To: Design team
Subject: Kick-off, giant digital steering servo

Builders of 1/5-scale radio-controlled cars need a strong steering servo that drops into their present bays. We will make it for them to sell under their own labels, 30,000 a year. It takes the usual receiver pulse and holds the steering arm at the angle commanded.

**Performance**
- Stall torque 45 kg·cm (4.4 N·m) at 7.4 V. The output and all behind it must stand 4.9 N·m.
- 60° in 0.15 s or less, unloaded, at 7.4 V.
- Hold 0.9 N·m without a pause.
- 60° each way for pulses of 1,000 to 2,000 µs.
- Free play at the output no more than 1°.
- Mass no more than 175 g with lead.

**What it must fit**
- The bay has four posts, 8 mm across, with M4 screws at 75 × 17.5 mm. The servo rests on their tops and its body hangs between them.
- Room: 92 mm long and 33 mm wide overall, 48 mm below the post tops and 25 mm above. The lead may leave between two posts.
- Customers' arms are 20 to 30 mm long, on the 15-tooth giant-servo spline (7.8 mm over the teeth, 6.7 mm at the roots) with a central M3 screw. The car has its own servo saver.
- Supply is 6 to 8.4 V from the receiver's battery, through the standard three-way plug of 2.54 mm pitch, on a lead of at least 250 mm.

**Surroundings**
Mud, grit and splashed water, but no immersion; -10 to 50 °C.

We have our own moulding, machining, gear-cutting and electronics lines and a toolroom. Regular suppliers cover die casting, sintering, metal injection moulding, stamping, heat treatment, grinding, plating, rubber and catalogue parts.

# The design

**A ratio between two limits**

I start with the motor, because torque and speed pull the gear ratio in opposite directions. A 260-size brushed motor, 23.8 mm across and 26.9 mm long, runs at 15,500 rpm and stalls at 0.040 N·m on 9 A. With 0.82 Ω in the winding and 0.1 Ω in the supply path, 7.4 V drives 8 A, which gives 0.0355 N·m.

I assume that a greased train passes 72%. Then 4.4 N·m needs a ratio of at least 4.4 / (0.0355 × 0.72) = 172. Sixty degrees in 0.15 s is 67 rpm, which allows at most 15,500 / 67 = 231. I settle at 200.8, which gives 5.1 N·m and 77 rpm.

A full battery is the worst load case. The controller cuts the current at 8.5 A, so the output can reach 8.5 × 0.00444 × 200.8 × 0.72 = 5.5 N·m. That is above the 4.9 N·m asked, so I size the load path for 5.5.

**Folding the train between the posts**

Three gear stages would mean fewer parts, but each would need about 5.9:1. On a ten-tooth pinion of module 0.6 that makes a last wheel of 35 mm, and the bay is 33 mm wide. Four stages keep the largest wheel at 24.1 mm. They are 12:44, 10:36, 10:39 and 10:39, with modules rising from 0.3 to 0.6 as the load grows.

Set in a straight row, the centres add up to 44.55 mm. With the motor's radius, the output wheel's radius and two 1.7 mm walls, the body would be 72 mm long, and the posts leave 67. So I stagger the pins and bring motor and output to 37.6 mm apart. The motor stands upright below a deck, the gears lie above it, and the body is 65.8 mm long. The third wheel now passes over the output wheel and clears its 8.8 mm shaft by 0.25 mm, so it has to be the last gear in.

**What teeth, pins and bearings carry**

The last mesh carries 5.5 / 0.0117 = 470 N. Over 8.7 mm of face at module 0.6, with a form factor of about 3, the root stress is about 270 MPa. That rules out plastic teeth. Most of the gears are hobbed from 16MnCr5 and case-hardened, which lets the roots bear about 430 MPa. The motor pinion and first wheel see under 100 MPa, so they are cut from 42CrMo4 bought tempered and need no hardening afterwards.

Each compound gear is a pinion pressed into a wheel. The pinion's plain seat is slightly smaller than its tooth roots, so the hob runs out over it; cut in one piece, the wheel would stand in the hob's way. The pinions are shifted outwards against undercut and the wheels inwards by the same amount, which keeps the standard centres.

The compound gears turn on hardened dowel pins held at both ends. At the third pin the lower bush takes about 360 N, 6 mm from the middle of the mesh. That is 2,200 N·mm, or 830 MPa in a 3 mm pin, whose steel at 60 HRC yields near 2,000 MPa. A 2 mm pin would see 2,800 MPa, so only the first two are 2 mm. Brass bushes 5 mm across spread the load in the plastic: 360 / (5 × 2.8) = 26 MPa. The pins are pressed into the deck's bushes and slide into the cover's, so the cover can be lowered over them.

At the output, a 20 mm arm pulls with 275 N above the upper bearing. Together with the mesh force this puts up to 570 N on the lower bearing or 540 N on the upper, depending on the arm's direction, and at most about 910 N on the two together. Plain bushes would lose 0.15 × 910 N × 4 mm = 0.55 N·m to friction, a tenth of the torque, and their wear would add play. I choose two 618/8 ball bearings, 8 × 16 × 4 mm, rated 710 N static. The lower one sits inside the output wheel on a hollow spigot of the deck, so the mesh runs round it and it adds only 0.5 mm of height.

**Knowing the angle, and stopping**

A 5 kΩ potentiometer under the deck sends its shaft up through that spigot into a small acetal coupling in the output gear. The coupling's hexagon has one long corner, which sets its angle in the gear; its chamfered end must go in first. Measuring at the output keeps the train's play out of the reading.

A 4 mm dowel in the output wheel, 8 mm off the axis, meets buttresses in the top cover 90° each way from centre. At 5.5 N·m it pushes with 690 N. The buttresses must leave the upper bearing its way in, so they bed only the outer half of the pin: 2.1 × 4.1 mm, which is 80 MPa on the plastic. A 2 mm pin would more than double that. The controller keeps every command 10° short of the stops and opens the bridge if the wiper's signal is lost.

**Three mouldings and their joints**

I estimate the case at 47 g in glass-filled nylon, PA6-GF30. Die-cast aluminium with the same walls would weigh about twice that and take the servo to roughly 200 g, over the limit. Aluminium would cool the motor better, and I give that up.

The middle case is cored from both ends, with the deck between the cores and two slides for the pocketed outer walls. The pressed ends of all three pins, the lower bearing and the motor seat are therefore in one piece. The deck is 2 mm thick, and 3.2 mm under the last mesh. Bearing and motor seats grip by small crush ribs. The top cover carries the mounting ears, 3.6 mm thick and ribbed, and its mould parts under them. Their 5.2 mm holes at 75 × 18 mm take the M4 screws, and slots open them to the tips. The bottom cover is a shallow lid.

Silicone gaskets 0.8 mm thick are squeezed to 0.6 mm when the screw columns seat. An O-ring runs on the output's ground journal with 13% squeeze, each case screw has a small O-ring under its head, and a rubber grommet grips the lead.

**Current through a receiver plug**

The board lies beside the motor's lower end, with controller, regulator, bridge, current shunt and a resettable fuse that holds 2.6 A. When the winding is hot, the controller falls back to 2 A. The standard plug is rated 3 A, so it bears the steady current and is overloaded during stall peaks. The plug is given, so this stays open: the customers must say whether they allow a second or two of it or would take a heavier plug. The winding's heat does not guard the plug, so the controller must also time any current above 3 A, and fall back to 2 A after two seconds even if the winding is still cool; that timer isn't in the model yet. The pause before the next peak has to be tested on the plug's contacts, and full torque comes only in bursts.

**Putting it together**

Bushes with their pins go into the middle case first, then the lower bearing. The motor enters from below and is screwed from above; the potentiometer follows from below. Then come the first gear, second gear, output and third gear. The output goes in with the potentiometer at half its resistance and the stop pin toward the end wall. The top cover, with its bushes, O-ring and bearing already in, closes the train with six screws. The soldered board, grommet and bottom cover follow, with six more. For service, the lid comes off alone and uncovers the board, whose potentiometer wires have a loop of slack; the motor's wires are short.

**Against the memo**

- Stall torque at 7.4 V: met by calculation with a cold winding, 5.1 N·m; the train's efficiency could fall to 62% before it failed. On 6 V it gives only 4.2 N·m. At the warm winding's 1.1 Ω, 7.4 V gives 4.0 N·m; if the rating must hold warm too, the motor has to be stronger.
- Strength at 4.9 N·m: met by calculation for teeth, pins and bearings at 5.5 N·m; the grip of the pressed wheels is still to be worked out, and the plastic stops, spigot and ears are to be tested.
- Speed: to be tested. At the motor's free speed 60° takes 0.13 s; starting up and the drag of train and seal must fit into the other 0.02 s. If they don't, the ratio must come down toward 172.
- Holding 0.9 N·m: to be tested. At 2 A the sum used for stall gives 1.3 N·m; I count on 1.1 N·m, with 4.4 W in the warm winding. The test belongs at 50 °C, where the fuse also holds less.
- Travel: met, 60° each way, with stops at 90°.
- Free play: to be tested; I estimate 0.7°.
- Mass: met. The nominal figure is 146 g, and my tally of the pieces comes nearer 155 g; even with 5 g more for the lead it stays under 175 g.
- Room: met, 82.4 mm long, 29.1 mm wide, 42.4 mm below the post tops and 21.9 mm above, where 92, 33, 48 and 25 mm are allowed.
- Posts, spline, arm screw, supply and plug: met, apart from the plug's peak current, which is open. The lead is about 300 mm.
- Splash, grit and temperature: to be tested.
- Volume: the moulds suit 30,000 a year; the gear line's capacity for 240,000 gears is to be checked; not costed.

Two weak spots remain. At 80 MPa the stops have little to spare at stall torque and would not bear a blow at full speed; for now only the controller guards them. Before release each buttress needs a steel shoe that spreads the pin's push. And there is no brake: without power the servo does not hold its angle.

design.py (build123d, millimetres) builds the pieces and their assembly, and ends with product, the parts list, where each made piece names the folder of its shop programs. Its other words: bodies: what moves as one, the first standing still; joins: how the copies of a body hold; joints: a tree, each at 0 in the pose drawn; stops: copies that meet at the end of a range; couples: gears, screws, belts and cables; cables: drawn only; order: each copy with the way it comes from, and how far; show: about six seconds of the product at work; yearly: how many are made in a year; spec: the ratings, loads, sizes and flows of such a product; drives: what moves each axis. Part 1 of 2:

FILE: design.py
import functools
import math

from build123d import *


# Giant digital servo, 45 kg cm. The three case pieces and the board share one origin: the middle of the underside.

# ---- case outline and its two sealed joints
CASE_L, CASE_W, CORNER_R, EDGE_R = 65.8, 29, 2.6, 0.3
END_BOW_R = 140  # the end walls are slightly bowed
WALL, ROOM_R, FLOOR_R = 1.7, 0.7, 0.5
DRAFT, FEATURE_DRAFT = 0.6, 1
LEAD_IN = 0.3  # chamfer at the mouth of each seat
SEAT_PLAY, RIB_GRIP, RIB_SHARE = 0.04, 0.1, 0.4  # moulded seats are clear, and grip by crush ribs over that share of their round
LID_TOP, CASE_TOP = 2.5, 36.5  # the two gasket shoulders
SEAL_GAP = 0.6
GASKET_T, GASKET_R, GASKET_GRIP = 0.8, 0.3, 0.15  # free thickness, squeezed 25% when the screw columns seat; it is stretched on its lip
LIP_INSET, LIP_H, LIP_PLAY = 0.9, 2, 0.1  # spigot of the lower piece in the skirt of the upper one
CASE_BOTTOM, COVER_BOTTOM = LID_TOP + SEAL_GAP, CASE_TOP + SEAL_GAP
LID_SEAT, COVER_SEAT = LID_TOP + LIP_H, CASE_TOP + LIP_H

# ---- case screws, 2.2 thread-forming for plastics
SCREW_X, SCREW_Y, FRONT_SCREW_X, REAR_SCREW_X = 29.7, 11.9, 11.6, -7.5
HIGH_SCREWS = [(-SCREW_X, -SCREW_Y), (-SCREW_X, SCREW_Y), (FRONT_SCREW_X, -SCREW_Y), (REAR_SCREW_X, SCREW_Y)]
LOW_SCREWS = [(SCREW_X, -SCREW_Y), (SCREW_X, SCREW_Y)]
SCREWS = HIGH_SCREWS + LOW_SCREWS
SCREW_D, HEAD_D, HEAD_H = 2.2, 4.2, 1.8
LONG_SCREW, SHORT_SCREW, LID_SCREW, POT_SCREW, SCREW_PITCH = 25, 22, 9.5, 6.5, 1
HEAD_SEAL_CORD, HEAD_GROOVE_D, HEAD_GROOVE_DEPTH = 0.6, 3.6, 0.48  # O-ring under each case screw's head, squeezed 20%
CLEAR_D, PILOT_D, PILOT_DEPTH, COLUMN_R = 2.3, 1.8, 10, 2.2
HIGH_SEAT, LOW_SEAT, LID_NOTCH_DEPTH = 54.7, 50.5, 1.8
NOTCH_R, CORNER_NOTCH_R = 3.2, 2.8
NOTCH_WALL = 1.2

# ---- gear train: (module, pinion teeth, wheel teeth) from the motor on, 200.8 : 1
MESHES = [(0.3, 12, 44), (0.4, 10, 36), (0.5, 10, 39), (0.6, 10, 39)]
SHIFT, BACKLASH, PRESSURE_ANGLE = 0.4, 0.04, 20  # pinions are shifted out, wheels in; the wheels take the backlash
OUTPUT = Vector(-18.4, 0)
MOTOR = Vector(19.2, 0)
THIRD_PIN_ANGLE, SECOND_PIN_ANGLE = -2, -9  # from the output to pin 3, and on to pin 2
CENTRES = [m * (pinion + wheel) / 2 for m, pinion, wheel in MESHES]


def polar(radius, degrees):
    return Vector(radius, 0).rotate(Axis.Z, degrees)


def bearing_of(start, end):
    return math.degrees(math.atan2(end.Y - start.Y, end.X - start.X))


PIN_3 = OUTPUT + polar(CENTRES[3], THIRD_PIN_ANGLE)
PIN_2 = PIN_3 + polar(CENTRES[2], SECOND_PIN_ANGLE)
PIN_2_REACH = (MOTOR - PIN_2).length
PIN_1_ANGLE = math.degrees(math.acos((CENTRES[1] ** 2 + PIN_2_REACH**2 - CENTRES[0] ** 2) / (2 * CENTRES[1] * PIN_2_REACH)))
PIN_1 = PIN_2 + polar(CENTRES[1], bearing_of(PIN_2, MOTOR) + PIN_1_ANGLE)
PINS = [PIN_1, PIN_2, PIN_3]
AXES = [MOTOR, *PINS, OUTPUT]

# ---- gear deck, pins and bushes
DECK_BOTTOM, DECK_TOP = 32.6, 34.6
THICK_DECK_TOP, THICK_DECK_END_X = 35.8, 1
PIN_D, PIN_L, PIN_FOOT = [2, 2, 3], 20, 33.6
DOWEL_OVER = 0.008  # ISO 8734 pins are m6: each is pressed in a hole that is reamed to its nominal size
PIN_PLAY, BUSH_PLAY = 0.04, 0.02  # over that size, in the gears' bores and in the cover's bushes; 0.7 degrees at the output with the backlash
PIN_END_ROOM, PIN_SIDE_ROOM = 0.9, 0.3  # over the pins, whose standard lets them be 0.5 longer
FOOT_PLAY, HEAD_PLAY = 0.1, 0.3  # under and over each gear
PINION_BORE = [d + PIN_PLAY for d in PIN_D]
BUSH_D, BUSH_L, BUSH_GRIP, BUSH_CHAMFER, BUSH_PROUD, BUSH_BOSS_D = 5, 3, 0.04, 0.3, 0.2, 7.6
GEAR_FOOT = PIN_FOOT + BUSH_L + FOOT_PLAY

# ---- compound gears: each wheel is pressed on the plain seat of its pinion
SEAT_D, SEAT_L, SEAT_GRIP = [3.2, 4, 4.8], [2.7, 6.1, 4.2], [0.02, 0.02, 0.025]
WHEEL_W, PINION_W = [2.5, 2.5, 4], [3.8, 7.7, 9.6]
GEAR_CHAMFER = 0.15
GEAR_HEAD = [GEAR_FOOT + seat + teeth for seat, teeth in zip(SEAT_L, PINION_W)]
SHOULDER_Z = [GEAR_FOOT + SEAT_L[0], GEAR_FOOT + SEAT_L[1], GEAR_FOOT + PINION_W[2]]  # the third gear hangs pinion down
UPPER_BUSH_Z = [head + HEAD_PLAY for head in GEAR_HEAD]
MOTOR_PINION_Z, MOTOR_PINION_W = 36.5, 3.4

BEARING_BORE, BEARING_D, BEARING_W, BEARING_RELIEF_D, BEARING_RELIEF = 8, 16, 4, 14, 0.3
INNER_RING_D, OUTER_RING_BORE = 10.6, 13.8
LOWER_BEARING_Z, UPPER_BEARING_Z = 36.3, 51  # the lower one is pressed on the deck's spigot, the upper one in the cover, each to a shoulder
SPIGOT_RIBS, COVER_RIBS = 8, 12
JOURNAL_D, GEAR_SEAT_D = BEARING_BORE - 0.01, BEARING_D + 0.01  # the gear's ground seats slide on, so nothing is pressed through the balls
END_FLOAT = 0.15  # of the gear between the bearings, for the mouldings' scatter
OUTPUT_Z, OUTPUT_W, SHAFT_D = 36.8, 8.7, 8.8
ORING_CORD, GLAND_D, GLAND_TOP = 1.5, 10.6, 57  # the O-ring runs on the journal, squeezed 13%, between the inner ring and the cover
JOURNAL_TOP, JOURNAL_LEAD, COLLAR_BORE = 58.6, 0.4, 8.3
SPLINE_D, SPLINE_TOP, SPLINE_CHAMFER = 7.8, 64.3, 0.4  # 15-tooth giant servo spline
SPLINE_TEETH, SPLINE_ANGLE, SPLINE_ROOT_D, SPLINE_Z = 15, 40, 6.7, 59.4  # the grooves end at the collar; below it the shaft is plain
SPLINE_ROOT_R = 0.55  # they are milled from the end, as a hob would run out into the seal's journal
HORN_THREAD, HORN_PITCH, HORN_DRILL, HORN_THREAD_DEPTH, HORN_DRILL_DEPTH = 3, 0.5, 2.5, 7, 8.5  # M3 for the arm's screw
HORN_COUNTERSINK = 3.4
SOCKET_AF, SOCKET_KEY, SOCKET_DEPTH, SOCKET_CHIP_ROOM = 5, 1, 3, 0.5  # hexagon with one long corner, for the potentiometer's coupling
COUPLING_GRIP, COUPLING_PLAY, CRUSH, CRUSH_RIB_W, CRUSH_RIB_PITCH = 0.04, 0.04, 0.1, 0.4, 1.4
STOP_PIN_D, STOP_PIN_L, STOP_PIN_R, STOP_PIN_DEPTH = 4, 8, 8, 3.5
TRAVEL = 90  # each way from the centre, to the stops
STOP_FACE, STOP_BOTTOM, STOP_PLAY, STOP_WHEEL_GAP = 0.5, 45.9, 0.05, 0.5
STOP_CORE_X, STOP_CORE_Y, STOP_CORE_D, STOP_CORE_TOP, STOP_GUSSET = -12.4, 10.7, 2.6, 52.9, 7
BEARING_SHOULDER_D, BEARING_BOSS_D, BEARING_WAY_D = 9.8, 19.4, 16.3  # the bearing goes in between the buttresses
COUNTERBORE_DEPTH = LOWER_BEARING_Z + BEARING_W - OUTPUT_Z
COUPLING_Z = LOWER_BEARING_Z + BEARING_W + BEARING_RELIEF

# ---- top cover
ROOF, ROOF_BREAK_X, ROOF_SLOPE = 55.9, 12.7, 13
PLATEAU, PLATEAU_Y, PLATEAU_END_X, BEVEL_X, BEVEL_Z = 57, 13.9, 26.5, 21.8, 54
PLATEAU_TAIL = [(PLATEAU_END_X, -4.1), (5.5, 0)]  # its rear edge sweeps through these into the turret
SCALLOPS, SCALLOP_R, SCALLOP_DEPTH = [(2.4, -1.4, 90), (11.4, -3.1, 90), (2.4, -11, -90)], 3, 0.6  # x, y, open toward
TURRET_R, TURRET_END_Y, TURRET_WAIST_Y = 14.6, 9.3, 12.9
TURRET_FRONT_ANGLE, TURRET_REAR_ANGLE = -80, 47
TURRET_LOW, TURRET_MID, TURRET_HIGH = 56.1, 57.5, 58.3
RAMP_X, RAMP_FOOT_X, RAMP_R = -7.4, -0.8, 17
BOSS_D, BOSS_TOP, COLLAR_D, COLLAR_TOP = 18.4, 58.9, 11.5, 59.3
PAD_X, PAD_REAR_Y, PAD_FRONT_Y, PAD_R = (5, 26.4), 12.9, (1.3, -3.3), 1.1
PAD_RIM, PAD_FRONT_RIM, LABEL_DEPTH = 0.9, 3.3, 0.6
LABEL_DIMPLES, LABEL_DIMPLE_D, LABEL_DIMPLE_DEPTH = [(12.3, 5.7), (14.8, 8.1)], 2.6, 0.25
EAR_Z, EAR_T, EAR_SPAN, EAR_W, EAR_BOW_R, EAR_CORNER_R = 42.4, 3.6, 82.4, 28.4, 110, 1.5
EAR_PITCH_X, EAR_PITCH_Y, EAR_HOLE_D, EAR_SLOT_W = 75, 18, 5.2, 3  # 1/5-scale servo bay: the holes take M4 screws at 75 x 17.5
RIB_T, RIB_TOP = 2.1, 50.9
EJECTOR_D, EJECTOR_DEPTH = 5.5, 0.1
CORED_CEILING = 54.8

# ---- middle case
POCKET_Z, POCKET_DRAFT, DEEP, SHALLOW, POCKET_END_X = (11, 32.4), 3, 4, 1.3, 28.1
POCKETS = [  # side, from x, to x, depth; their ends are bevelled at 45 degrees
    (-1, -POCKET_END_X, -9.7, DEEP), (-1, -POCKET_END_X, 10.2, SHALLOW), (-1, 12.7, POCKET_END_X, DEEP),
    (1, -POCKET_END_X, -9.4, DEEP), (1, -6, POCKET_END_X, SHALLOW), (1, 15, POCKET_END_X, DEEP),
]
BULGE_R = 13.8  # the pockets' floors follow the motor
MOTOR_BORE = 24.6
LEDGE_X, LEDGE_T, LEDGE_Y = (-18, -3), 1.2, 11.6  # ribs that the board lies against

# ---- bottom cover
DIMPLE_X, DIMPLE_D, DIMPLE_DEPTH = -15.4, 4.2, 0.4

# ---- 260-size motor and servo potentiometer
MOTOR_D, MOTOR_L, MOTOR_CAP, MOTOR_BOSS_D, MOTOR_BOSS_H = 23.8, 26.9, 4, 6.2, 1.6
MOTOR_SHAFT_D, MOTOR_SHAFT_L, MOTOR_KNURL = 2, 7.5, 0.02
MOTOR_SCREW_D, MOTOR_SCREW_L, MOTOR_SCREW_Y, MOTOR_THREAD_DEPTH = 2, 5, 8.5, 4
MOTOR_TAB_Y, MOTOR_TAB_L = 7.5, 3
MOTOR_TURN, MOTOR_SCREW_PLAY = -15, 0.1  # so turned, both its screws lie clear of the wheels
MOTOR_RIBS = 6  # centre its boss in the deck
MOTOR_SCREWS = [MOTOR + polar(MOTOR_SCREW_Y, MOTOR_TURN + side * 90) for side in (1, -1)]
POT_W, POT_H, POT_BUSH_D, POT_BUSH_L, POT_SHAFT_D, POT_FLAT = 13, 5.5, 4.5, 3, 3, 2.3
POT_EAR_X, POT_EAR_T, POT_EAR_W, POT_TAB_X, POT_TAB_PITCH, POT_TAB_L = 9.5, 1.2, 5, -5.5, 2.5, 3
POT_PLAY, POT_RIB_T, POT_RIB_H = 0.1, 1.2, 3
POT_EAR_Z, POT_SCREW_AT = DECK_BOTTOM - POT_H + POT_EAR_T, OUTPUT + Vector(POT_EAR_X, 0)
POT_PILOT_END = DECK_BOTTOM - POT_H + POT_SCREW + 0.6

# ---- board and its pad
BOARD_X, BOARD_W, BOARD_T, BOARD_Z, BOARD_NOTCH_R = (-26.5, 6.2), 24.8, 1.2, 4.7, 2.6
FOAM_X, FOAM_L, FOAM_W, FOAM_T, FOAM_R = -10, 14, 12, 4.5, 1  # the pad is squeezed by a third
LEAD_PAD_X, LEAD_PAD_PITCH, POWER_HOLE = -23, 2.8, 1.1
MOTOR_PAD_X = 4.1
POT_PAD_X, POT_PAD_Y, POT_PAD_PITCH, SIGNAL_HOLE = -22.3, -6.6, 2.2, 0.7
LEAD_PADS = [(LEAD_PAD_X, core * LEAD_PAD_PITCH) for core in (-1, 0, 1)]  # signal, supply, ground
MOTOR_PADS = [(MOTOR_PAD_X, side * MOTOR_TAB_Y) for side in (1, -1)]
POT_PADS = [(POT_PAD_X + k * POT_PAD_PITCH, POT_PAD_Y) for k in (-1, 0, 1)]  # +5V, wiper, ground

# ---- grommet, lead and plug
GROMMET_W, GROMMET_H, GROMMET_L, GROMMET_R = 4, 6, 5.2, 0.6
GROMMET_FLANGE_T, GROMMET_FLANGE = 1.1, 0.8
GROMMET_OVER_W, GROMMET_OVER_H = 0.5, 0.3  # the notch squeezes the neck by this, which seals and grips the lead
LEAD_Z, WIRE_D = CASE_BOTTOM + GROMMET_H / 2, 1.6  # the flat lead leaves on edge
PLUG_L, PLUG_W, PLUG_T, PLUG_PITCH = 14, 8, 2.8, 2.54  # three-way receiver plug
PLUG_AT = Vector(-32, 47, PLUG_T / 2)
MOTOR_WIRE_D, POT_WIRE_D = 1.3, 0.9

UP = (Align.CENTER, Align.CENTER, Align.MIN)
DOWN = (Align.CENTER, Align.CENTER, Align.MAX)


def level(z):
    return Plane.XY.offset(z)


def roof_at(x, drop=0):
    return ROOF - drop - max(x - ROOF_BREAK_X, 0) * math.tan(math.radians(ROOF_SLOPE))


# ---------------------------------------------------------------- sketches that several pieces share
def bowed_outline(length, width, bow, corner):
    x, y = length / 2 - bow + math.sqrt(bow**2 - (width / 2) ** 2), width / 2
    with BuildSketch() as outline:
        with BuildLine():
            for s in (1, -1):
                Line((-s * x, -s * y), (s * x, -s * y))
                ThreePointArc((s * x, -s * y), (s * length / 2, 0), (s * x, s * y))
        make_face()
        fillet(outline.vertices(), corner)
    return outline.sketch


def case_outline(inset=0):
    return bowed_outline(CASE_L - 2 * inset, CASE_W - 2 * inset, END_BOW_R - inset, CORNER_R - inset)


def screw_bays(screws, radius, corner_radius=None):
    """A bay round each screw, open to the long wall, and at the corners to the end wall too."""
    reach = 12
    with BuildSketch() as bays:
        for x, y in screws:
            if abs(x) == SCREW_X:
                r = corner_radius or radius
                with Locations((x + math.copysign(reach / 2 - r, x), y + math.copysign(reach / 2 - r, y))):
                    RectangleRounded(reach, reach, r)
            else:
                with Locations((x, y + math.copysign(reach / 2 - radius, y))):
                    SlotOverall(reach, 2 * radius, rotation=90)
    return bays.sketch


def between_columns(inset, column=COLUMN_R):
    """The case's outline, set in, less a column at each screw."""
    with BuildSketch() as room:
        add(case_outline(inset))
        add(screw_bays(SCREWS, column), mode=Mode.SUBTRACT)
    return room.sketch


def room_outline(column=COLUMN_R):
    """The inside of the walls, rounded where they meet the columns."""
    with BuildSketch() as room:
        add(between_columns(WALL + ROOM_R, column + ROOM_R))
        offset(amount=ROOM_R)
    return room.sketch


def spigot(shoulder):
    """The step inside a gasket, on which the upper piece's columns stand, and the lip between the columns."""
    step, top = shoulder + SEAL_GAP, shoulder + LIP_H - LIP_PLAY
    with BuildPart() as lip:
        add(prism(case_outline(LIP_INSET), shoulder, top))
        chamfer(lip.edges().group_by(Axis.Z)[-1], LEAD_IN)
        add(prism(screw_bays(SCREWS, COLUMN_R + 2 * LIP_PLAY), step, top), mode=Mode.SUBTRACT)
        add(prism(case_outline(WALL), step, top), mode=Mode.SUBTRACT)
    return lip.part


def skirt_recess(shoulder):
    return prism(between_columns(LIP_INSET - LIP_PLAY), shoulder + SEAL_GAP, shoulder + LIP_H)


def tray(sketch, mouth, floor):
    """A drafted hollow whose floor runs into its walls with a radius."""
    with BuildPart() as hollow:
        add(prism(sketch, mouth, floor, DRAFT))
        fillet(hollow.edges().group_by(Axis.Z)[0 if floor < mouth else -1], FLOOR_R)
    return hollow.part


def prism(sketch, start, end, taper=0):
    """The sketch, laid at the height start and drawn up or down to end; it narrows on the way by taper."""
    solids = []
    for face in sketch.faces():
        with BuildPart() as solid:
            with BuildSketch(level(start)):
                add(face)
            extrude(amount=end - start)
            if taper:
                walls = [wall for wall in solid.faces() if abs(wall.normal_at().Z) < 0.5]
                draft(walls, Plane((0, 0, start), z_dir=(0, 0, end - start)), taper)
        solids += solid.solids()
    return Part(solids)


def post(place, d, tip, root):
    """A round boss that hangs from the height root, d across at its tip."""
    with BuildPart() as boss:
        with Locations(place + Vector(0, 0, tip)):
            Cone(d / 2, d / 2 + (root - tip) * math.tan(math.radians(DRAFT)), root - tip, align=UP)
    return boss.part


def cored_holes(places, d, start, end, taper):
    """Holes that are d across at the height start, and narrow toward end by taper."""
    with BuildSketch() as plan:
        with Locations(*places):
            Circle(d / 2)
    return prism(plan.sketch, start, end, taper)


def ribs(places, size, tip, root):
    """Ribs that hang from the height root, of that size at their tips."""
    with BuildSketch() as plan:
        with Locations(*places):
            Rectangle(*size)
    return prism(plan.sketch, tip, root, -DRAFT)


def ribbed_circle(plain, crest, count):
    """A circle of the diameter plain, with ribs that stand out from it, or into it, as far as the diameter crest."""
    share = RIB_SHARE if crest > plain else 1 - RIB_SHARE
    with BuildSketch() as outline:
        with PolarLocations(plain / 2, count, start_angle=180 / count):
            Rectangle(plain / 4, plain * math.sin(math.pi * share / count))
        Circle(max(plain, crest) / 2, mode=Mode.INTERSECT)
        Circle(min(plain, crest) / 2)
    return outline.sketch


def ribbed_seat(d, depth, count):
    """The hollow that grips a part d across, which enters from below, at z = 0."""
    with BuildPart() as seat:
        with BuildSketch():
            add(ribbed_circle(d + SEAT_PLAY, d - RIB_GRIP, count))
        extrude(amount=depth)
        Cone(d / 2 + SEAT_PLAY, d / 2 - RIB_GRIP, 2 * LEAD_IN, align=UP)
    return seat.part


def side_profile(points):
    """A profile of (x, z) points, drawn right across the case."""
    with BuildPart() as solid:
        with BuildSketch(Plane.XZ):
            Polygon(*points, align=None)
        extrude(amount=CASE_W, both=True)
    return solid.part


def under_roof(drop=0):
    end = EAR_SPAN / 2 + 1
    return side_profile([(-end, 0), (end, 0), (end, roof_at(end, drop)), (ROOF_BREAK_X, ROOF - drop), (-end, ROOF - drop)])


# ---------------------------------------------------------------- top cover
def pad_outline(rim, front_rim, corner):
    (x0, x1), (y0, y1) = PAD_X, PAD_FRONT_Y
    with BuildSketch() as pad:
        Polygon((x0 + rim, y0 + front_rim), (x1 - rim, y1 + front_rim), (x1 - rim, PAD_REAR_Y - rim), (x0 + rim, PAD_REAR_Y - rim), align=None)
        fillet(pad.vertices(), corner)
    return pad.sketch


def under_turret(drop=0):
    """The turret's rising top, its ramp, the plateau and the bevel at its end."""
    start, end = -CASE_L / 2 - 0.5, PLATEAU_END_X + 1
    end_z = PLATEAU - (PLATEAU - BEVEL_Z) * (end - BEVEL_X) / (PLATEAU_END_X - BEVEL_X)
    with BuildPart() as solid:
        with BuildSketch(Plane.XZ):
            with BuildLine():
                ThreePointArc((start, TURRET_LOW), (OUTPUT.X, TURRET_MID), (RAMP_X, TURRET_HIGH))
                RadiusArc((RAMP_X, TURRET_HIGH), (RAMP_FOOT_X, PLATEAU), -RAMP_R)
                Polyline((RAMP_FOOT_X, PLATEAU), (BEVEL_X, PLATEAU), (end, end_z), (end, EAR_Z), (start, EAR_Z), (start, TURRET_LOW))
            make_face()
        extrude(amount=CASE_W, both=True)
    return Pos(0, 0, -drop) * solid.part


def turret_and_plateau():
    nose = math.degrees(math.asin(TURRET_END_Y / TURRET_R))
    rim = [OUTPUT + polar(TURRET_R, a) for a in (TURRET_REAR_ANGLE, 180 - nose, 180 + nose, TURRET_FRONT_ANGLE)]
    with BuildSketch() as plan:
        with BuildLine():
            RadiusArc(rim[0], rim[1], -TURRET_R)
            Polyline(rim[1], (-CASE_L / 2 - 1, TURRET_END_Y), (-CASE_L / 2 - 1, -TURRET_END_Y), rim[2])
            RadiusArc(rim[2], rim[3], -TURRET_R)
            Polyline(rim[3], (RAMP_X, -TURRET_WAIST_Y), (RAMP_FOOT_X, -PLATEAU_Y), (PLATEAU_END_X, -PLATEAU_Y), PLATEAU_TAIL[0])
            ThreePointArc(*PLATEAU_TAIL, rim[0])
        make_face()
    with BuildPart() as raised:
        add(prism(plan.sketch, LOW_SEAT + 1, BOSS_TOP, DRAFT))
        add(under_turret(), mode=Mode.INTERSECT)
        with BuildSketch(level(PLATEAU - SCALLOP_DEPTH)):
            for x, y, way in SCALLOPS:
                with Locations(Vector(x, y) + polar(SCALLOP_R, way)):
                    SlotCenterToCenter(2 * SCALLOP_R, 2 * SCALLOP_R, rotation=way)
        extrude(amount=2 * SCALLOP_DEPTH, mode=Mode.SUBTRACT)
    return raised.part


def ear_holes():
    with BuildSketch() as holes:
        with GridLocations(EAR_PITCH_X, EAR_PITCH_Y, 2, 2):
            Circle(EAR_HOLE_D / 2)
        with GridLocations(EAR_PITCH_X + EAR_HOLE_D, EAR_PITCH_Y, 2, 2):
            Rectangle(EAR_HOLE_D, EAR_SLOT_W)
    return holes.sketch


def stop_buttresses():
    """They fill the corners between the third wheel and the long walls; the stop pin beds in their hollow ends."""
    module, _, teeth = MESHES[2]
    face, gusset_from, wall = OUTPUT.X + STOP_FACE, STOP_PIN_R + STOP_PIN_D / 2 + STOP_WHEEL_GAP, CASE_W / 2
    corners = [(face, STOP_PIN_R - STOP_PIN_D / 4), (PIN_3.X, STOP_PIN_R - STOP_PIN_D / 4), (PIN_3.X, wall), (face - STOP_GUSSET, wall), (face, gusset_from)]
    with BuildSketch() as plan:
        for side in (1, -1):
            Polygon(*[(x, side * y) for x, y in corners][::side], align=None)
        with Locations(PIN_3):
            Circle(tip_d(module, teeth, -SHIFT) / 2 + STOP_WHEEL_GAP, mode=Mode.SUBTRACT)
        with Locations(OUTPUT):
            Circle(BEARING_WAY_D / 2, mode=Mode.SUBTRACT)
            with GridLocations(0, 2 * STOP_PIN_R, 1, 2):
                Circle(STOP_PIN_D / 2 + STOP_PLAY, mode=Mode.SUBTRACT)
    with BuildPart() as stops:
        add(prism(plan.sketch, STOP_BOTTOM, BOSS_TOP, -DRAFT))
        add(cored_holes([(STOP_CORE_X, side * STOP_CORE_Y) for side in (1, -1)], STOP_CORE_D, STOP_BOTTOM, STOP_CORE_TOP, DRAFT), mode=Mode.SUBTRACT)
    return stops.part


def gear_room():
    """The hollow of the top cover, less the bosses, ribs and stops that hang in it."""
    with BuildPart() as room:
        add(prism(room_outline(), COVER_SEAT, BOSS_TOP, DRAFT))
        with BuildPart(mode=Mode.INTERSECT):
            add(under_roof(WALL))
            add(prism(pad_outline(WALL, WALL, PAD_R), STOP_BOTTOM, CORED_CEILING, DRAFT))  # coring under the label pad
            with BuildPart():  # coring under the turret and the plateau's end
                with BuildSketch(level(STOP_BOTTOM)):
                    with Locations(OUTPUT):
                        Circle(CASE_W / 2 - WALL - 0.5)
                    with Locations((PLATEAU_END_X - WALL, PLATEAU_TAIL[0][1] - WALL)):
                        RectangleRounded(8, 6.2, 1, align=Align.MAX)
                extrude(amount=BOSS_TOP - STOP_BOTTOM, taper=DRAFT)
                add(under_turret(WALL + 0.3), mode=Mode.INTERSECT)
        for screws, seat in ((HIGH_SCREWS, HIGH_SEAT), (LOW_SCREWS, LOW_SEAT)):  # walls under the screw notches
            add(prism(screw_bays(screws, NOTCH_R + NOTCH_WALL, CORNER_NOTCH_R + NOTCH_WALL), BOSS_TOP, seat - WALL, DRAFT), mode=Mode.SUBTRACT)
        add(post(OUTPUT, BEARING_BOSS_D, UPPER_BEARING_Z, BOSS_TOP), mode=Mode.SUBTRACT)
        with Locations(OUTPUT + Vector(0, 0, UPPER_BEARING_Z)):
            Cone(BEARING_D / 2 + LEAD_IN, BEARING_D / 2, LEAD_IN, align=UP)
        for pin, z in zip(PINS, UPPER_BUSH_Z):
            add(post(pin, BUSH_BOSS_D, z + BUSH_PROUD, BOSS_TOP), mode=Mode.SUBTRACT)
        tie = PIN_1 + Vector(0, CASE_W / 4)  # ties the first pin's long boss to the rear wall
        add(ribs([tie], (LEDGE_T, CASE_W / 2), UPPER_BUSH_Z[0] + 1, BOSS_TOP), mode=Mode.SUBTRACT)
        add(stop_buttresses(), mode=Mode.SUBTRACT)
    return room.part


@functools.cache
def make_top_cover():
    flare = (EAR_Z - COVER_BOTTOM) * math.tan(math.radians(DRAFT))  # the mould parts under the ears
    with BuildPart() as cover:
        add(under_roof())
        add(turret_and_plateau())
        add(prism(case_outline(-flare), EAR_Z, BOSS_TOP, DRAFT), mode=Mode.INTERSECT)
        add(prism(case_outline(-flare), EAR_Z, COVER_BOTTOM, DRAFT))
        # label pad, and the stepped boss round the output
        with BuildPart() as pad:
            add(prism(pad_outline(0, 0, PAD_R), LOW_SEAT, PLATEAU, DRAFT))
            fillet(pad.edges().group_by(Axis.Z)[-1], EDGE_R)
        add(prism(pad_outline(PAD_RIM, PAD_FRONT_RIM, PAD_R / 2), PLATEAU - LABEL_DEPTH, PLATEAU), mode=Mode.SUBTRACT)
        with Locations(level(PLATEAU - LABEL_DEPTH)), Locations(*LABEL_DIMPLES):
            Cone(LABEL_DIMPLE_D / 2 - LABEL_DIMPLE_DEPTH, LABEL_DIMPLE_D / 2, LABEL_DIMPLE_DEPTH, align=DOWN, mode=Mode.SUBTRACT)
        with Locations(OUTPUT + Vector(0, 0, ROOF)):
            Cone(BOSS_D / 2 + 0.05, BOSS_D / 2, BOSS_TOP - ROOF, align=UP)
        fillet(cover.edges().group_by(Axis.Z)[-1], EDGE_R)
        with Locations(OUTPUT + Vector(0, 0, ROOF)):
            Cylinder(COLLAR_D / 2, COLLAR_TOP - ROOF, align=UP)
        # ears with their slotted holes and ribs
        with BuildPart() as ears:
            add(prism(bowed_outline(EAR_SPAN, EAR_W, EAR_BOW_R, EAR_CORNER_R), EAR_Z, EAR_Z + EAR_T, FEATURE_DRAFT))
            fillet(ears.edges().group_by(Axis.Z)[-1], EDGE_R)
            add(prism(ear_holes(), EAR_Z, EAR_Z + EAR_T, -FEATURE_DRAFT), mode=Mode.SUBTRACT)
            with Locations(level(EAR_Z)), GridLocations(EAR_PITCH_X, 0, 2, 1):
                Cylinder(EJECTOR_D / 2, EJECTOR_DEPTH, align=UP, mode=Mode.SUBTRACT)
        with BuildPart():
            with BuildSketch(level(EAR_Z + EAR_T)):
                Rectangle(EAR_SPAN, RIB_T)
            extrude(amount=RIB_TOP - EAR_Z - EAR_T, taper=FEATURE_DRAFT)
            tip, root = EAR_SPAN / 2 - 0.4, CASE_L / 2 - 0.2
            add(side_profile([(-tip, EAR_Z + EAR_T), (tip, EAR_Z + EAR_T), (root, RIB_TOP), (-root, RIB_TOP)]), mode=Mode.INTERSECT)
        # screw notches and holes
        for screws, seat in ((HIGH_SCREWS, HIGH_SEAT), (LOW_SCREWS, LOW_SEAT)):
            add(prism(screw_bays(screws, NOTCH_R, CORNER_NOTCH_R), seat, COLLAR_TOP, -FEATURE_DRAFT), mode=Mode.SUBTRACT)
            add(cored_holes(screws, CLEAR_D, seat, COVER_BOTTOM, -DRAFT), mode=Mode.SUBTRACT)
        # inside: skirt, gear room, and the seats of bearing, seal and bushes
        add(skirt_recess(CASE_TOP), mode=Mode.SUBTRACT)
        add(gear_room(), mode=Mode.SUBTRACT)
        with Locations(OUTPUT + Vector(0, 0, UPPER_BEARING_Z)):
            add(ribbed_seat(BEARING_D, BEARING_W, COVER_RIBS), mode=Mode.SUBTRACT)
            Cylinder(BEARING_RELIEF_D / 2, BEARING_W + BEARING_RELIEF, align=UP, mode=Mode.SUBTRACT)
            Cylinder(GLAND_D / 2, GLAND_TOP - UPPER_BEARING_Z, align=UP, mode=Mode.SUBTRACT)
            Cylinder(COLLAR_BORE / 2, COLLAR_TOP - UPPER_BEARING_Z, align=UP, mode=Mode.SUBTRACT)
        with Locations(OUTPUT + Vector(0, 0, UPPER_BEARING_Z + BEARING_W + BEARING_RELIEF)):
            Cone(GLAND_D / 2 + LEAD_IN, GLAND_D / 2, LEAD_IN, align=UP, mode=Mode.SUBTRACT)
        for pin, d, z in zip(PINS, PIN_D, UPPER_BUSH_Z):
            with Locations(pin + Vector(0, 0, z + BUSH_PROUD)):
                Cone(BUSH_D / 2 + LEAD_IN, BUSH_D / 2, LEAD_IN, align=UP, mode=Mode.SUBTRACT)
                Cylinder(BUSH_D / 2, BUSH_L - BUSH_PROUD, align=UP, mode=Mode.SUBTRACT)
            add(cored_holes([pin], d + 2 * PIN_SIDE_ROOM, z + BUSH_L, PIN_FOOT + PIN_L + PIN_END_ROOM, DRAFT), mode=Mode.SUBTRACT)
    return cover.part


# ---------------------------------------------------------------- middle case
def pocket_plan(grow=0):
    """The side pockets seen from above; with grow, the backs of their walls."""
    out = CASE_W / 2 + 1
    with BuildSketch() as plan:
        for side, x0, x1, depth in POCKETS:
            floor, run = CASE_W / 2 - depth - grow, depth - grow * math.tan(math.pi / 8)
            corners = [(x0 + run - out + floor, out), (x0 + run, floor), (x1 - run, floor), (x1 - run + out - floor, out)]
            Polygon(*[(x, side * y) for x, y in corners][::side], align=None)
    return plan.sketch


def side_pockets():
    (low, high), lean = POCKET_Z, CASE_W / 2 * math.tan(math.radians(POCKET_DRAFT))
    with BuildPart() as pockets:
        with BuildSketch():
            add(pocket_plan())
            with Locations(MOTOR):
                Circle(BULGE_R, mode=Mode.SUBTRACT)
        extrude(amount=CASE_TOP)
        with BuildSketch(Plane.YZ):
            Polygon((-CASE_W, low - lean), (0, low + lean), (CASE_W, low - lean), (CASE_W, high + lean), (0, high - lean), (-CASE_W, high + lean), align=None)
        extrude(amount=CASE_L, both=True, mode=Mode.INTERSECT)
    return pockets.part


@functools.cache
def case_block():
    """The middle case's outside, with the edges of its pockets blended."""
    with BuildPart() as block:
        add(prism(case_outline(), CASE_BOTTOM, CASE_TOP))
        add(side_pockets(), mode=Mode.SUBTRACT)
        fillet([edge for edge in block.edges() if CASE_BOTTOM + 1 < edge.bounding_box().min.Z and edge.bounding_box().max.Z < CASE_TOP - 1], EDGE_R)
    return block.part


def bearing_spigot():
    """Shoulder and ribbed spigot of the lower bearing, which stands on z = 0."""
    crest = BEARING_BORE + RIB_GRIP
    with BuildPart() as stub:
        with BuildSketch():
            add(ribbed_circle(BEARING_BORE - SEAT_PLAY, crest, SPIGOT_RIBS))
        extrude(amount=BEARING_W)
        Cone(crest / 2 - LEAD_IN + BEARING_W / 2, crest / 2 - LEAD_IN, BEARING_W, align=UP, mode=Mode.INTERSECT)
        Cylinder(BEARING_SHOULDER_D / 2, LOWER_BEARING_Z - DECK_TOP, align=DOWN)
    return stub.part


def motor_room():
    """The hollow under the deck, less the ribs and the boss that stand in it."""
    step = POCKET_Z[0] - WALL
    with BuildSketch() as backs:
        add(pocket_plan(WALL - 0.1))
        with GridLocations(2 * SCREW_X, 2 * CASE_W / 2, 2, 2):  # the corner columns join the pockets' backs
            Rectangle(12, 2 * (DEEP + WALL - 0.1))
    with BuildPart() as room:
        add(prism(room_outline(), LID_SEAT, DECK_BOTTOM, DRAFT))
        add(prism(backs.sketch, step, DECK_BOTTOM, -DRAFT), mode=Mode.SUBTRACT)
        add(cored_holes([MOTOR], MOTOR_BORE, CASE_BOTTOM, DECK_BOTTOM, DRAFT))
        ledges = [(x, side * (LEDGE_Y + 1)) for x in LEDGE_X for side in (1, -1)]
        add(ribs(ledges, (LEDGE_T, 2), BOARD_Z + BOARD_T, step), mode=Mode.SUBTRACT)
        with Locations(OUTPUT + Vector(-POT_W / 2 - POT_PLAY - POT_RIB_T / 2, 0, DECK_BOTTOM)):  # keys the potentiometer
            Box(POT_RIB_T, POT_W - 2, POT_RIB_H, align=DOWN, mode=Mode.SUBTRACT)
        add(post(POT_SCREW_AT, POT_EAR_W, POT_EAR_Z, DECK_BOTTOM), mode=Mode.SUBTRACT)
    return room.part


def gear_tray():
    """The hollow over the deck; its floor steps up under the last mesh."""
    with BuildPart() as hollow:
        add(tray(room_outline(), COVER_BOTTOM, DECK_TOP))
        rise = THICK_DECK_TOP - DECK_TOP
        step = [(-CASE_L, DECK_BOTTOM), (THICK_DECK_END_X + 2 * rise, DECK_BOTTOM), (THICK_DECK_END_X + 2 * rise, DECK_TOP), (THICK_DECK_END_X, THICK_DECK_TOP), (-CASE_L, THICK_DECK_TOP)]
        add(side_profile(step), mode=Mode.SUBTRACT)
    return hollow.part


def grommet_notch():
    """The window that the grommet fills, from the lower gasket up."""
    with BuildPart() as notch:
        with BuildSketch(Plane.YZ.offset(-CASE_L / 2 - 1)):
            top = LEAD_Z + GROMMET_H / 2
            Polygon((-GROMMET_W / 2 - 0.1, CASE_BOTTOM), (GROMMET_W / 2 + 0.1, CASE_BOTTOM), (GROMMET_W / 2, top), (-GROMMET_W / 2, top), align=None)
        extrude(amount=WALL + 2)
    return notch.part


@functools.cache
def make_middle_case():
    with BuildPart() as case:
        add(case_block())
        add(grommet_notch(), mode=Mode.SUBTRACT)
        # lip and gear tray above, skirt and motor room below
        add(spigot(CASE_TOP))
        add(gear_tray(), mode=Mode.SUBTRACT)
        add(skirt_recess(LID_TOP), mode=Mode.SUBTRACT)
        add(motor_room(), mode=Mode.SUBTRACT)
        # bush seats
        with Locations(level(DECK_TOP)), Locations(*PINS):
            Cylinder(BUSH_BOSS_D / 2, PIN_FOOT + BUSH_L - BUSH_PROUD - DECK_TOP, align=UP)
        with Locations(level(PIN_FOOT + BUSH_L - BUSH_PROUD)), Locations(*PINS):
            Cylinder(BUSH_D / 2, BUSH_L - BUSH_PROUD, align=DOWN, mode=Mode.SUBTRACT)
            Cone(BUSH_D / 2, BUSH_D / 2 + LEAD_IN, LEAD_IN, align=DOWN, mode=Mode.SUBTRACT)
        # spigot of the lower bearing, with the potentiometer's bush and shaft inside
        with Locations(OUTPUT + Vector(0, 0, LOWER_BEARING_Z)):
            add(bearing_spigot())
            Cylinder(POT_SHAFT_D / 2 + 0.3, 2 * BEARING_W, mode=Mode.SUBTRACT)
        with Locations(OUTPUT + Vector(0, 0, DECK_BOTTOM)):
            Cylinder((POT_BUSH_D + POT_PLAY) / 2, POT_BUSH_L + 0.2, align=UP, mode=Mode.SUBTRACT)
            Cone(POT_BUSH_D / 2 + 0.35, POT_BUSH_D / 2, 0.35, align=UP, mode=Mode.SUBTRACT)
        add(cored_holes([POT_SCREW_AT], PILOT_D, POT_EAR_Z, POT_PILOT_END, DRAFT), mode=Mode.SUBTRACT)
        # motor seat and screw pilots
        with Locations(MOTOR + Vector(0, 0, DECK_BOTTOM)):
            add(ribbed_seat(MOTOR_BOSS_D, DECK_TOP - DECK_BOTTOM, MOTOR_RIBS), mode=Mode.SUBTRACT)
            Cone(MOTOR_BOSS_D / 2 + LEAD_IN, MOTOR_BOSS_D / 2, LEAD_IN, align=UP, mode=Mode.SUBTRACT)
        with Locations(level(DECK_BOTTOM)), Locations(*MOTOR_SCREWS):
            Cylinder(MOTOR_SCREW_D / 2 + MOTOR_SCREW_PLAY, DECK_TOP - DECK_BOTTOM, align=UP, mode=Mode.SUBTRACT)
        for mouth, way in ((CASE_BOTTOM, 1), (COVER_BOTTOM, -1)):
            add(cored_holes(SCREWS, PILOT_D, mouth, mouth + way * PILOT_DEPTH, DRAFT), mode=Mode.SUBTRACT)
    return case.part


# ---------------------------------------------------------------- bottom cover, gaskets, grommet
@functools.cache
def make_bottom_cover():
    with BuildPart() as lid:
        add(prism(case_outline(), LID_TOP, 0, FEATURE_DRAFT))
        fillet(lid.edges().group_by(Axis.Z)[0], EDGE_R)
        add(spigot(LID_TOP))
        add(tray(room_outline(NOTCH_R + NOTCH_WALL), CASE_BOTTOM, WALL), mode=Mode.SUBTRACT)
        add(grommet_notch(), mode=Mode.SUBTRACT)
        add(prism(screw_bays(SCREWS, NOTCH_R), LID_NOTCH_DEPTH, 0, -FEATURE_DRAFT), mode=Mode.SUBTRACT)
        with Locations(*SCREWS):
            Cylinder(CLEAR_D / 2, CASE_BOTTOM, align=UP, mode=Mode.SUBTRACT)
        with Locations((DIMPLE_X, 0)):
            Cone(DIMPLE_D / 2, DIMPLE_D / 2 - DIMPLE_DEPTH, DIMPLE_DEPTH, align=UP, mode=Mode.SUBTRACT)
    return lid.part


def make_gasket():
    with BuildPart() as gasket:
        with BuildSketch():
            add(case_outline())
            add(case_outline(LIP_INSET + GASKET_GRIP), mode=Mode.SUBTRACT)
        extrude(amount=GASKET_T / 2, both=True)
        fillet(gasket.edges().group_by(Axis.Z)[0] + gasket.edges().group_by(Axis.Z)[-1], GASKET_R)
    return gasket.part


def lead_section():
    """Three cores and the webs between them."""
    with BuildSketch() as section:
        with GridLocations(0, WIRE_D, 1, 3):
            Circle(WIRE_D / 2)
        Rectangle(WIRE_D / 2, 2 * WIRE_D)
    return section.sketch


def make_grommet():
    """Its origin is on the lead's axis, in the outer face of the end wall."""
    with BuildPart() as grommet:
        with BuildSketch(Plane.YZ):  # nose
            RectangleRounded(GROMMET_W, GROMMET_H, GROMMET_R)
        extrude(amount=-GROMMET_L)
        with BuildSketch(Plane.YZ):  # neck in the notch
            w, h = (GROMMET_W + GROMMET_OVER_W) / 2, (GROMMET_H + GROMMET_OVER_H) / 2
            Polygon((-w - 0.1, -h), (w + 0.1, -h), (w, h), (-w, h), align=None)
        extrude(amount=WALL + 0.1)
        for x, thickness in ((0, -GROMMET_FLANGE_T), (WALL + 0.1, GROMMET_FLANGE_T)):  # a flange on each side of the wall
            with BuildSketch(Plane.YZ.offset(x)):
                RectangleRounded(GROMMET_W + 2 * GROMMET_FLANGE, GROMMET_H + 2 * GROMMET_FLANGE, GROMMET_R)
            extrude(amount=thickness)
        with BuildSketch(Plane.YZ):
            add(lead_section())
        extrude(amount=GROMMET_L, both=True, mode=Mode.SUBTRACT)
    return grommet.part


# ---------------------------------------------------------------- gears
def tip_d(module, teeth, shift):
    return module * (teeth + 2 + 2 * shift)


def root_d(module, teeth, shift):
    return module * (teeth - 2.5 + 2 * shift)


def tooth_gap(module, teeth, shift, backlash, tip):
    """One gap of involute teeth that reach to the radius tip, on +x, with a round root."""
    angle, pitch = math.radians(PRESSURE_ANGLE), module * teeth / 2
    base, root = pitch * math.cos(angle), root_d(module, teeth, shift) / 2
    tooth = (module * (math.pi / 2 + 2 * shift * math.tan(angle)) - backlash) / (2 * pitch) + math.tan(angle) - angle

    def flank(r, side):
        roll = math.acos(min(base / r, 1))
        return polar(r, side * math.degrees(math.pi / teeth - tooth + math.tan(roll) - roll))

    start = max(base, root + module / 5)
    radii = [start + (tip + module / 20 - start) * (k / 4) ** 1.5 for k in range(5)]
    with BuildSketch() as gap:
        with BuildLine():
            for side in (1, -1):
                Spline([flank(r, side) for r in radii])
                Line(flank(radii[-1], side), (tip + module, 0))
            ThreePointArc(flank(start, 1), (root, 0), flank(start, -1))
        make_face()
    return gap.sketch


def tooth_gaps(module, teeth, shift, backlash):
    """All the gaps of a gear; a tooth stands on +x."""
    gap = tooth_gap(module, teeth, shift, backlash, tip_d(module, teeth, shift) / 2)
    with BuildSketch() as gaps:
        with PolarLocations(0, teeth, start_angle=180 / teeth):
            add(gap)
    return gaps.sketch


def spline_groove():
    """The groove on +x, from one tooth's sharp point to the next: point, foot of the flank, root, foot, point."""
    centre, half_pitch = Vector(SPLINE_ROOT_D / 2 + SPLINE_ROOT_R, 0), 180 / SPLINE_TEETH
    apex = centre.X - SPLINE_ROOT_R / math.sin(math.radians(SPLINE_ANGLE))
    reach = apex * math.sin(math.radians(SPLINE_ANGLE)) / math.sin(math.radians(SPLINE_ANGLE - half_pitch))
    feet = [centre + polar(SPLINE_ROOT_R, side * (90 + SPLINE_ANGLE)) for side in (1, -1)]
    return polar(reach, half_pitch), feet[0], Vector(SPLINE_ROOT_D / 2, 0), feet[1], polar(reach, -half_pitch)


def spline_grooves():
    with BuildSketch() as grooves:
        Circle(SPLINE_D)
        with BuildLine():
            for tooth in range(SPLINE_TEETH):
                points = [p.rotate(Axis.Z, (tooth + 0.5) * 360 / SPLINE_TEETH) for p in spline_groove()]
                Line(*points[:2])
                ThreePointArc(*points[1:4])
                Line(*points[3:])
        make_face(mode=Mode.SUBTRACT)
    return grooves.sketch


def socket_corners(across_flats):
    return [tuple(polar(across_flats / math.sqrt(3) + SOCKET_KEY * (angle == 180), angle))[:2] for angle in range(0, 360, 60)]


def ring_profile(bore, outside, width, edge=GEAR_CHAMFER):
    """Half section (r, z) of a ring with broken edges."""
    a, b = bore / 2, outside / 2
    return [(a + edge, 0), (b - edge, 0), (b, edge), (b, width - edge), (b - edge, width), (a + edge, width), (a, width - edge), (a, edge)]


def turned(profile):
    with BuildPart() as blank:
        with BuildSketch(Plane.XZ):
            Polygon(*profile, align=None)
        revolve(axis=Axis.Z)
    return blank.part


def wheel(stage):
    module, _, teeth = MESHES[stage]
    with BuildPart() as gear:
        add(turned(ring_profile(SEAT_D[stage], tip_d(module, teeth, -SHIFT), WHEEL_W[stage])))
        extrude(tooth_gaps(module, teeth, -SHIFT, BACKLASH), WHEEL_W[stage], dir=(0, 0, 1), mode=Mode.SUBTRACT)
    return gear.part


def pinion(stage):
    """Teeth above z = 0, the seat for the wheel of that stage below."""
    module, teeth, _ = MESHES[stage + 1]
    bore, seat, tip = PINION_BORE[stage] / 2, (SEAT_D[stage] + SEAT_GRIP[stage]) / 2, tip_d(module, teeth, SHIFT) / 2
    foot, head, c = -SEAT_L[stage], PINION_W[stage], GEAR_CHAMFER
    with BuildPart() as gear:
        add(turned([(bore, foot), (seat - c, foot), (seat, foot + 2 * c), (seat, 0), (tip - c, 0), (tip, c), (tip, head - c), (tip - c, head), (bore, head)]))
        extrude(tooth_gaps(module, teeth, SHIFT, 0), head, dir=(0, 0, 1), mode=Mode.SUBTRACT)
    return gear.part


def make_first_wheel():
    return wheel(0)


def make_second_wheel():
    return wheel(1)


def make_third_wheel():
    return wheel(2)


def make_first_pinion():
    return pinion(0)


def make_second_pinion():
    return pinion(1)


def make_third_pinion():
    return pinion(2)


def make_motor_pinion():
    module, teeth, _ = MESHES[0]
    with BuildPart() as gear:
        add(turned(ring_profile(MOTOR_SHAFT_D, tip_d(module, teeth, SHIFT), MOTOR_PINION_W)))
        extrude(tooth_gaps(module, teeth, SHIFT, 0), MOTOR_PINION_W, dir=(0, 0, 1), mode=Mode.SUBTRACT)
    return gear.part


def output_outline(journal_stock=0):
    """The output gear's turned outside as (r, z), from the spline's end down; z = 0 is the wheel's underside."""
    module, _, teeth = MESHES[3]
    rim, spline, journal = tip_d(module, teeth, -SHIFT) / 2, SPLINE_D / 2, JOURNAL_D / 2 + journal_stock
    top, land, shoulder, c = SPLINE_TOP - OUTPUT_Z, JOURNAL_TOP - OUTPUT_Z, UPPER_BEARING_Z - END_FLOAT - OUTPUT_Z, 2 * GEAR_CHAMFER
    return [
        (spline - 2 * SPLINE_CHAMFER, top), (spline, top - SPLINE_CHAMFER), (spline, land + JOURNAL_LEAD), (journal, land), (journal, shoulder),
        (SHAFT_D / 2, shoulder), (SHAFT_D / 2, OUTPUT_W + c), (SHAFT_D / 2 + c, OUTPUT_W), (rim - c, OUTPUT_W), (rim, OUTPUT_W - c), (rim, c), (rim - c, 0),
    ]

@functools.cache
def make_output_gear():
    module, _, teeth = MESHES[3]
    top, socket = SPLINE_TOP - OUTPUT_Z, COUPLING_Z - OUTPUT_Z
    with BuildPart() as gear:
        add(turned([(0, 0), *output_outline()[::-1], (0, top)]))
        extrude(tooth_gaps(module, teeth, -SHIFT, BACKLASH), OUTPUT_W, dir=(0, 0, 1), mode=Mode.SUBTRACT)
        add(prism(spline_grooves(), SPLINE_Z - OUTPUT_Z, top), mode=Mode.SUBTRACT)
        with Locations(level(top)):
            Cone(0, HORN_COUNTERSINK / 2, HORN_COUNTERSINK / 2, align=DOWN, mode=Mode.SUBTRACT)
            Cylinder(HORN_THREAD / 2, HORN_THREAD_DEPTH, align=DOWN, mode=Mode.SUBTRACT)
            Cylinder(HORN_DRILL / 2, HORN_DRILL_DEPTH, align=DOWN, mode=Mode.SUBTRACT)
        # seat of the lower bearing, socket of the coupling, hole of the stop pin
        Cone(GEAR_SEAT_D / 2 + LEAD_IN, GEAR_SEAT_D / 2, LEAD_IN, align=UP, mode=Mode.SUBTRACT)
        Cylinder(GEAR_SEAT_D / 2, COUNTERBORE_DEPTH, align=UP, mode=Mode.SUBTRACT)
        Cylinder(BEARING_RELIEF_D / 2, socket, align=UP, mode=Mode.SUBTRACT)
        Cylinder(SOCKET_AF / 2, socket + SOCKET_DEPTH + SOCKET_CHIP_ROOM, align=UP, mode=Mode.SUBTRACT)
        with BuildSketch(level(socket)):
            Polygon(*socket_corners(SOCKET_AF), align=None)
        extrude(amount=SOCKET_DEPTH, mode=Mode.SUBTRACT)
        with Locations((-STOP_PIN_R, 0, OUTPUT_W)):
            Cylinder(STOP_PIN_D / 2, STOP_PIN_DEPTH, align=DOWN, mode=Mode.SUBTRACT)
    return gear.part


def bush(bore):
    # Its outside is knurled, and drawn plain
    return turned(ring_profile(bore, BUSH_D + BUSH_GRIP, BUSH_L, BUSH_CHAMFER))


def make_small_bush():
    return bush(PIN_D[0] + BUSH_PLAY)


def make_large_bush():
    return bush(PIN_D[2] + BUSH_PLAY)


def make_small_deck_bush():
    return bush(PIN_D[0])


def make_large_deck_bush():
    return bush(PIN_D[2])


def pot_shaft_section(play):
    with BuildSketch() as section:
        Circle((POT_SHAFT_D + play) / 2)
        with Locations((0, POT_FLAT - POT_SHAFT_D / 2 + play / 2)):
            Rectangle(POT_SHAFT_D, POT_SHAFT_D, align=(Align.CENTER, Align.MIN), mode=Mode.SUBTRACT)
    return section.sketch


def make_coupling():
    """Keyed hexagon, pressed in the output gear; two crush ribs in its D-hole bear on the flat of the potentiometer's shaft."""
    with BuildPart() as coupling:
        with BuildSketch():
            Polygon(*socket_corners(SOCKET_AF + COUPLING_GRIP), align=None)
        extrude(amount=SOCKET_DEPTH)
        chamfer(coupling.edges().group_by(Axis.Z)[-1], 0.3)
        with BuildSketch():
            add(pot_shaft_section(COUPLING_PLAY))
            with Locations((0, POT_FLAT - POT_SHAFT_D / 2 - CRUSH + CRUSH_RIB_W / 2)), GridLocations(CRUSH_RIB_PITCH, 0, 2, 1):
                Circle(CRUSH_RIB_W / 2, mode=Mode.SUBTRACT)
        extrude(amount=SOCKET_DEPTH, mode=Mode.SUBTRACT)
        Cone(POT_SHAFT_D / 2 + 0.3, POT_SHAFT_D / 2 - 0.1, 0.4, align=UP, mode=Mode.SUBTRACT)
    return coupling.part


# ---------------------------------------------------------------- board and pad
def make_board():
    with BuildPart() as board:
        with BuildSketch():
            with Locations((BOARD_X[0], 0)):
                Rectangle(BOARD_X[1] - BOARD_X[0], BOARD_W, align=(Align.MIN, Align.CENTER))
            add(screw_bays([(REAR_SCREW_X, SCREW_Y)], BOARD_NOTCH_R), mode=Mode.SUBTRACT)  # keys on the rear column
            with Locations(*LEAD_PADS, *MOTOR_PADS):
                Circle(POWER_HOLE / 2, mode=Mode.SUBTRACT)
            with Locations(*POT_PADS):
                Circle(SIGNAL_HOLE / 2, mode=Mode.SUBTRACT)
        extrude(amount=BOARD_T)
    return board.part


def make_foam_pad():
    with BuildPart() as pad:
        with BuildSketch():
            RectangleRounded(FOAM_L, FOAM_W, FOAM_R)
        extrude(amount=FOAM_T)
    return pad.part


# ---------------------------------------------------------------- bought parts
def pan_screw(d, length, head_d, head_h, point):
    """Pan head with a cross recess; the origin is under the head."""
    with BuildPart() as screw:
        Cylinder(head_d / 2, head_h, align=UP)
        fillet(screw.edges().sort_by(Axis.Z)[-1], head_h / 2)
        Cylinder(d / 2, length - point, align=DOWN)
        with Locations((0, 0, -length)):
            Cone(max(d / 2 - point / 2, 0.2), d / 2, point, align=UP)
        for plane in (Plane.XZ, Plane.YZ):
            with BuildSketch(plane):
                Polygon((-0.3, 0.5), (0.3, 0.5), (d / 2 + 0.1, head_h), (-d / 2 - 0.1, head_h), align=None)
            extrude(amount=0.28, both=True, mode=Mode.SUBTRACT)
    return screw.part


def tapping_screw(length):
    return pan_screw(SCREW_D, length, HEAD_D, HEAD_H, 0.8 * SCREW_D)


def sealing_screw(length):
    with BuildPart() as screw:
        add(tapping_screw(length))
        with BuildSketch():
            Circle(HEAD_GROOVE_D / 2)
            Circle(SCREW_D / 2, mode=Mode.SUBTRACT)
        extrude(amount=HEAD_GROOVE_DEPTH, mode=Mode.SUBTRACT)
    return screw.part


def make_motor_screw():
    return pan_screw(MOTOR_SCREW_D, MOTOR_SCREW_L, 4, 1.6, 0.25)


def dowel_pin(d, length):
    with BuildPart() as pin:
        Cylinder((d + DOWEL_OVER) / 2, length, align=UP)
        chamfer(pin.edges().filter_by(GeomType.CIRCLE), 0.25)
    return pin.part


def make_inner_ring():
    return turned(ring_profile(BEARING_BORE, INNER_RING_D, BEARING_W))


def make_outer_ring():
    # The room of the balls and their cage is drawn as part of this ring
    with BuildPart() as ring:
        add(turned(ring_profile(OUTER_RING_BORE, BEARING_D, BEARING_W)))
        with BuildSketch(level(0.3)):
            Circle(OUTER_RING_BORE / 2 + 0.1)
            Circle(INNER_RING_D / 2 + 0.05, mode=Mode.SUBTRACT)
        extrude(amount=BEARING_W - 0.6)
    return ring.part


def o_ring(bore, cord):
    with BuildPart() as ring:
        Torus((bore + cord) / 2, cord / 2)
    return ring.part


def make_motor():
    """The can's front lies on z = 0."""
    with BuildPart() as motor:
        Cylinder(MOTOR_D / 2, MOTOR_L - MOTOR_CAP, align=DOWN)
        fillet(motor.edges().sort_by(Axis.Z)[-1], 0.9)
        Cylinder(MOTOR_D / 2 - 0.4, MOTOR_L, align=DOWN)  # brush cap
        Cylinder(MOTOR_BOSS_D / 2, MOTOR_BOSS_H, align=UP)
        Cylinder(MOTOR_SHAFT_D / 2 + 0.02, 2 * MOTOR_CAP, mode=Mode.SUBTRACT)
        with GridLocations(0, 2 * MOTOR_SCREW_Y, 1, 2):
            Cylinder(MOTOR_SCREW_D / 2, MOTOR_THREAD_DEPTH, align=DOWN, mode=Mode.SUBTRACT)
        with Locations((0, 0, -MOTOR_L)):
            Cylinder(MOTOR_BOSS_D / 2, MOTOR_BOSS_H, align=DOWN)
            with GridLocations(0, 2 * MOTOR_TAB_Y, 1, 2):
                Box(2.4, 0.4, MOTOR_TAB_L, align=DOWN)
    return motor.part


def make_motor_shaft():
    with BuildPart() as shaft:
        with Locations((0, 0, MOTOR_SHAFT_L)):
            Cylinder(MOTOR_SHAFT_D / 2, MOTOR_SHAFT_L + MOTOR_CAP - 0.1, align=DOWN)
        chamfer(shaft.edges().sort_by(Axis.Z)[-1], 0.2)
        with Locations((0, 0, MOTOR_PINION_Z - DECK_BOTTOM)):  # knurled for the pinion
            Cylinder((MOTOR_SHAFT_D + MOTOR_KNURL) / 2, MOTOR_PINION_W - 0.3, align=UP)
    return shaft.part


def make_potentiometer():
    """The face that seats under the deck lies on z = 0."""
    with BuildPart() as pot:
        with BuildSketch():
            RectangleRounded(POT_W, POT_W, 1.5)
        extrude(amount=-POT_H)
        with BuildSketch(level(-POT_H)):
            with Locations((POT_EAR_X / 2, 0)):
                SlotCenterToCenter(POT_EAR_X, POT_EAR_W)
            with Locations((POT_EAR_X, 0)):
                Circle(CLEAR_D / 2, mode=Mode.SUBTRACT)
        extrude(amount=POT_EAR_T)
        Cylinder(POT_BUSH_D / 2, POT_BUSH_L, align=UP)
        Cylinder(POT_SHAFT_D / 2 + 0.02, 2 * POT_BUSH_L, mode=Mode.SUBTRACT)
        with Locations((POT_TAB_X, 0, -POT_H)), GridLocations(0, POT_TAB_PITCH, 1, 3):
            Box(0.3, 1.2, POT_TAB_L, align=DOWN)
    return pot.part


def make_potentiometer_shaft():
    end, flat = COUPLING_Z + SOCKET_DEPTH - DECK_BOTTOM - 0.2, SOCKET_DEPTH + 0.3
    with BuildPart() as shaft:
        with Locations((0, 0, end)):
            Cylinder(POT_SHAFT_D / 2, end + POT_BUSH_L - 0.05, align=DOWN)
        chamfer(shaft.edges().sort_by(Axis.Z)[-1], 0.3)
        with Locations((0, POT_FLAT, end)):
            Box(POT_SHAFT_D, POT_SHAFT_D, flat, align=DOWN, mode=Mode.SUBTRACT)
    return shaft.part


def make_plug():
    """The wires enter at x = 0; its mouth is at +x."""
    with BuildPart() as plug:
        Box(PLUG_L, PLUG_W, PLUG_T, align=(Align.MIN, Align.CENTER, Align.CENTER))
        chamfer(plug.edges().filter_by(Axis.X).group_by(Axis.Z)[-1], 0.6)  # keys it in the receiver
        with GridLocations(0, PLUG_PITCH, 1, 3):
            Box(6, 1.8, 1.8, mode=Mode.SUBTRACT)
        with Locations((PLUG_L, 0, 0)), GridLocations(0, PLUG_PITCH, 1, 3):
            Box(12, 1, 1, mode=Mode.SUBTRACT)
        with Locations((PLUG_L / 2 - 1, 0, PLUG_T / 2)), GridLocations(0, PLUG_PITCH, 1, 3):
            Box(3, 1.4, 0.8, mode=Mode.SUBTRACT)  # latch windows
    return plug.part


# ---------------------------------------------------------------- assembly
def at(place, z, turn=0):
    x, y = tuple(place)[:2]
    return Location((x, y, z), (0, 0, turn))


FLIP = Rot(180, 0, 0)


def pinion_turn(mesh):
    """Sets the pinion of that mesh so that its teeth stand in the gaps of the wheel."""
    _, pinion_teeth, wheel_teeth = MESHES[mesh]
    way = bearing_of(AXES[mesh + 1], AXES[mesh])
    return way + 180 + (way * wheel_teeth + 180) / pinion_teeth


if __name__ == "__main__":
    gasket, small_bush, small_deck_bush, small_pin = make_gasket(), make_small_bush(), make_small_deck_bush(), dowel_pin(PIN_D[0], PIN_L)
    inner_ring, outer_ring, motor_screw = make_inner_ring(), make_outer_ring(), make_motor_screw()
    long_screw, short_screw, lid_screw = sealing_screw(LONG_SCREW), sealing_screw(SHORT_SCREW), sealing_screw(LID_SCREW)
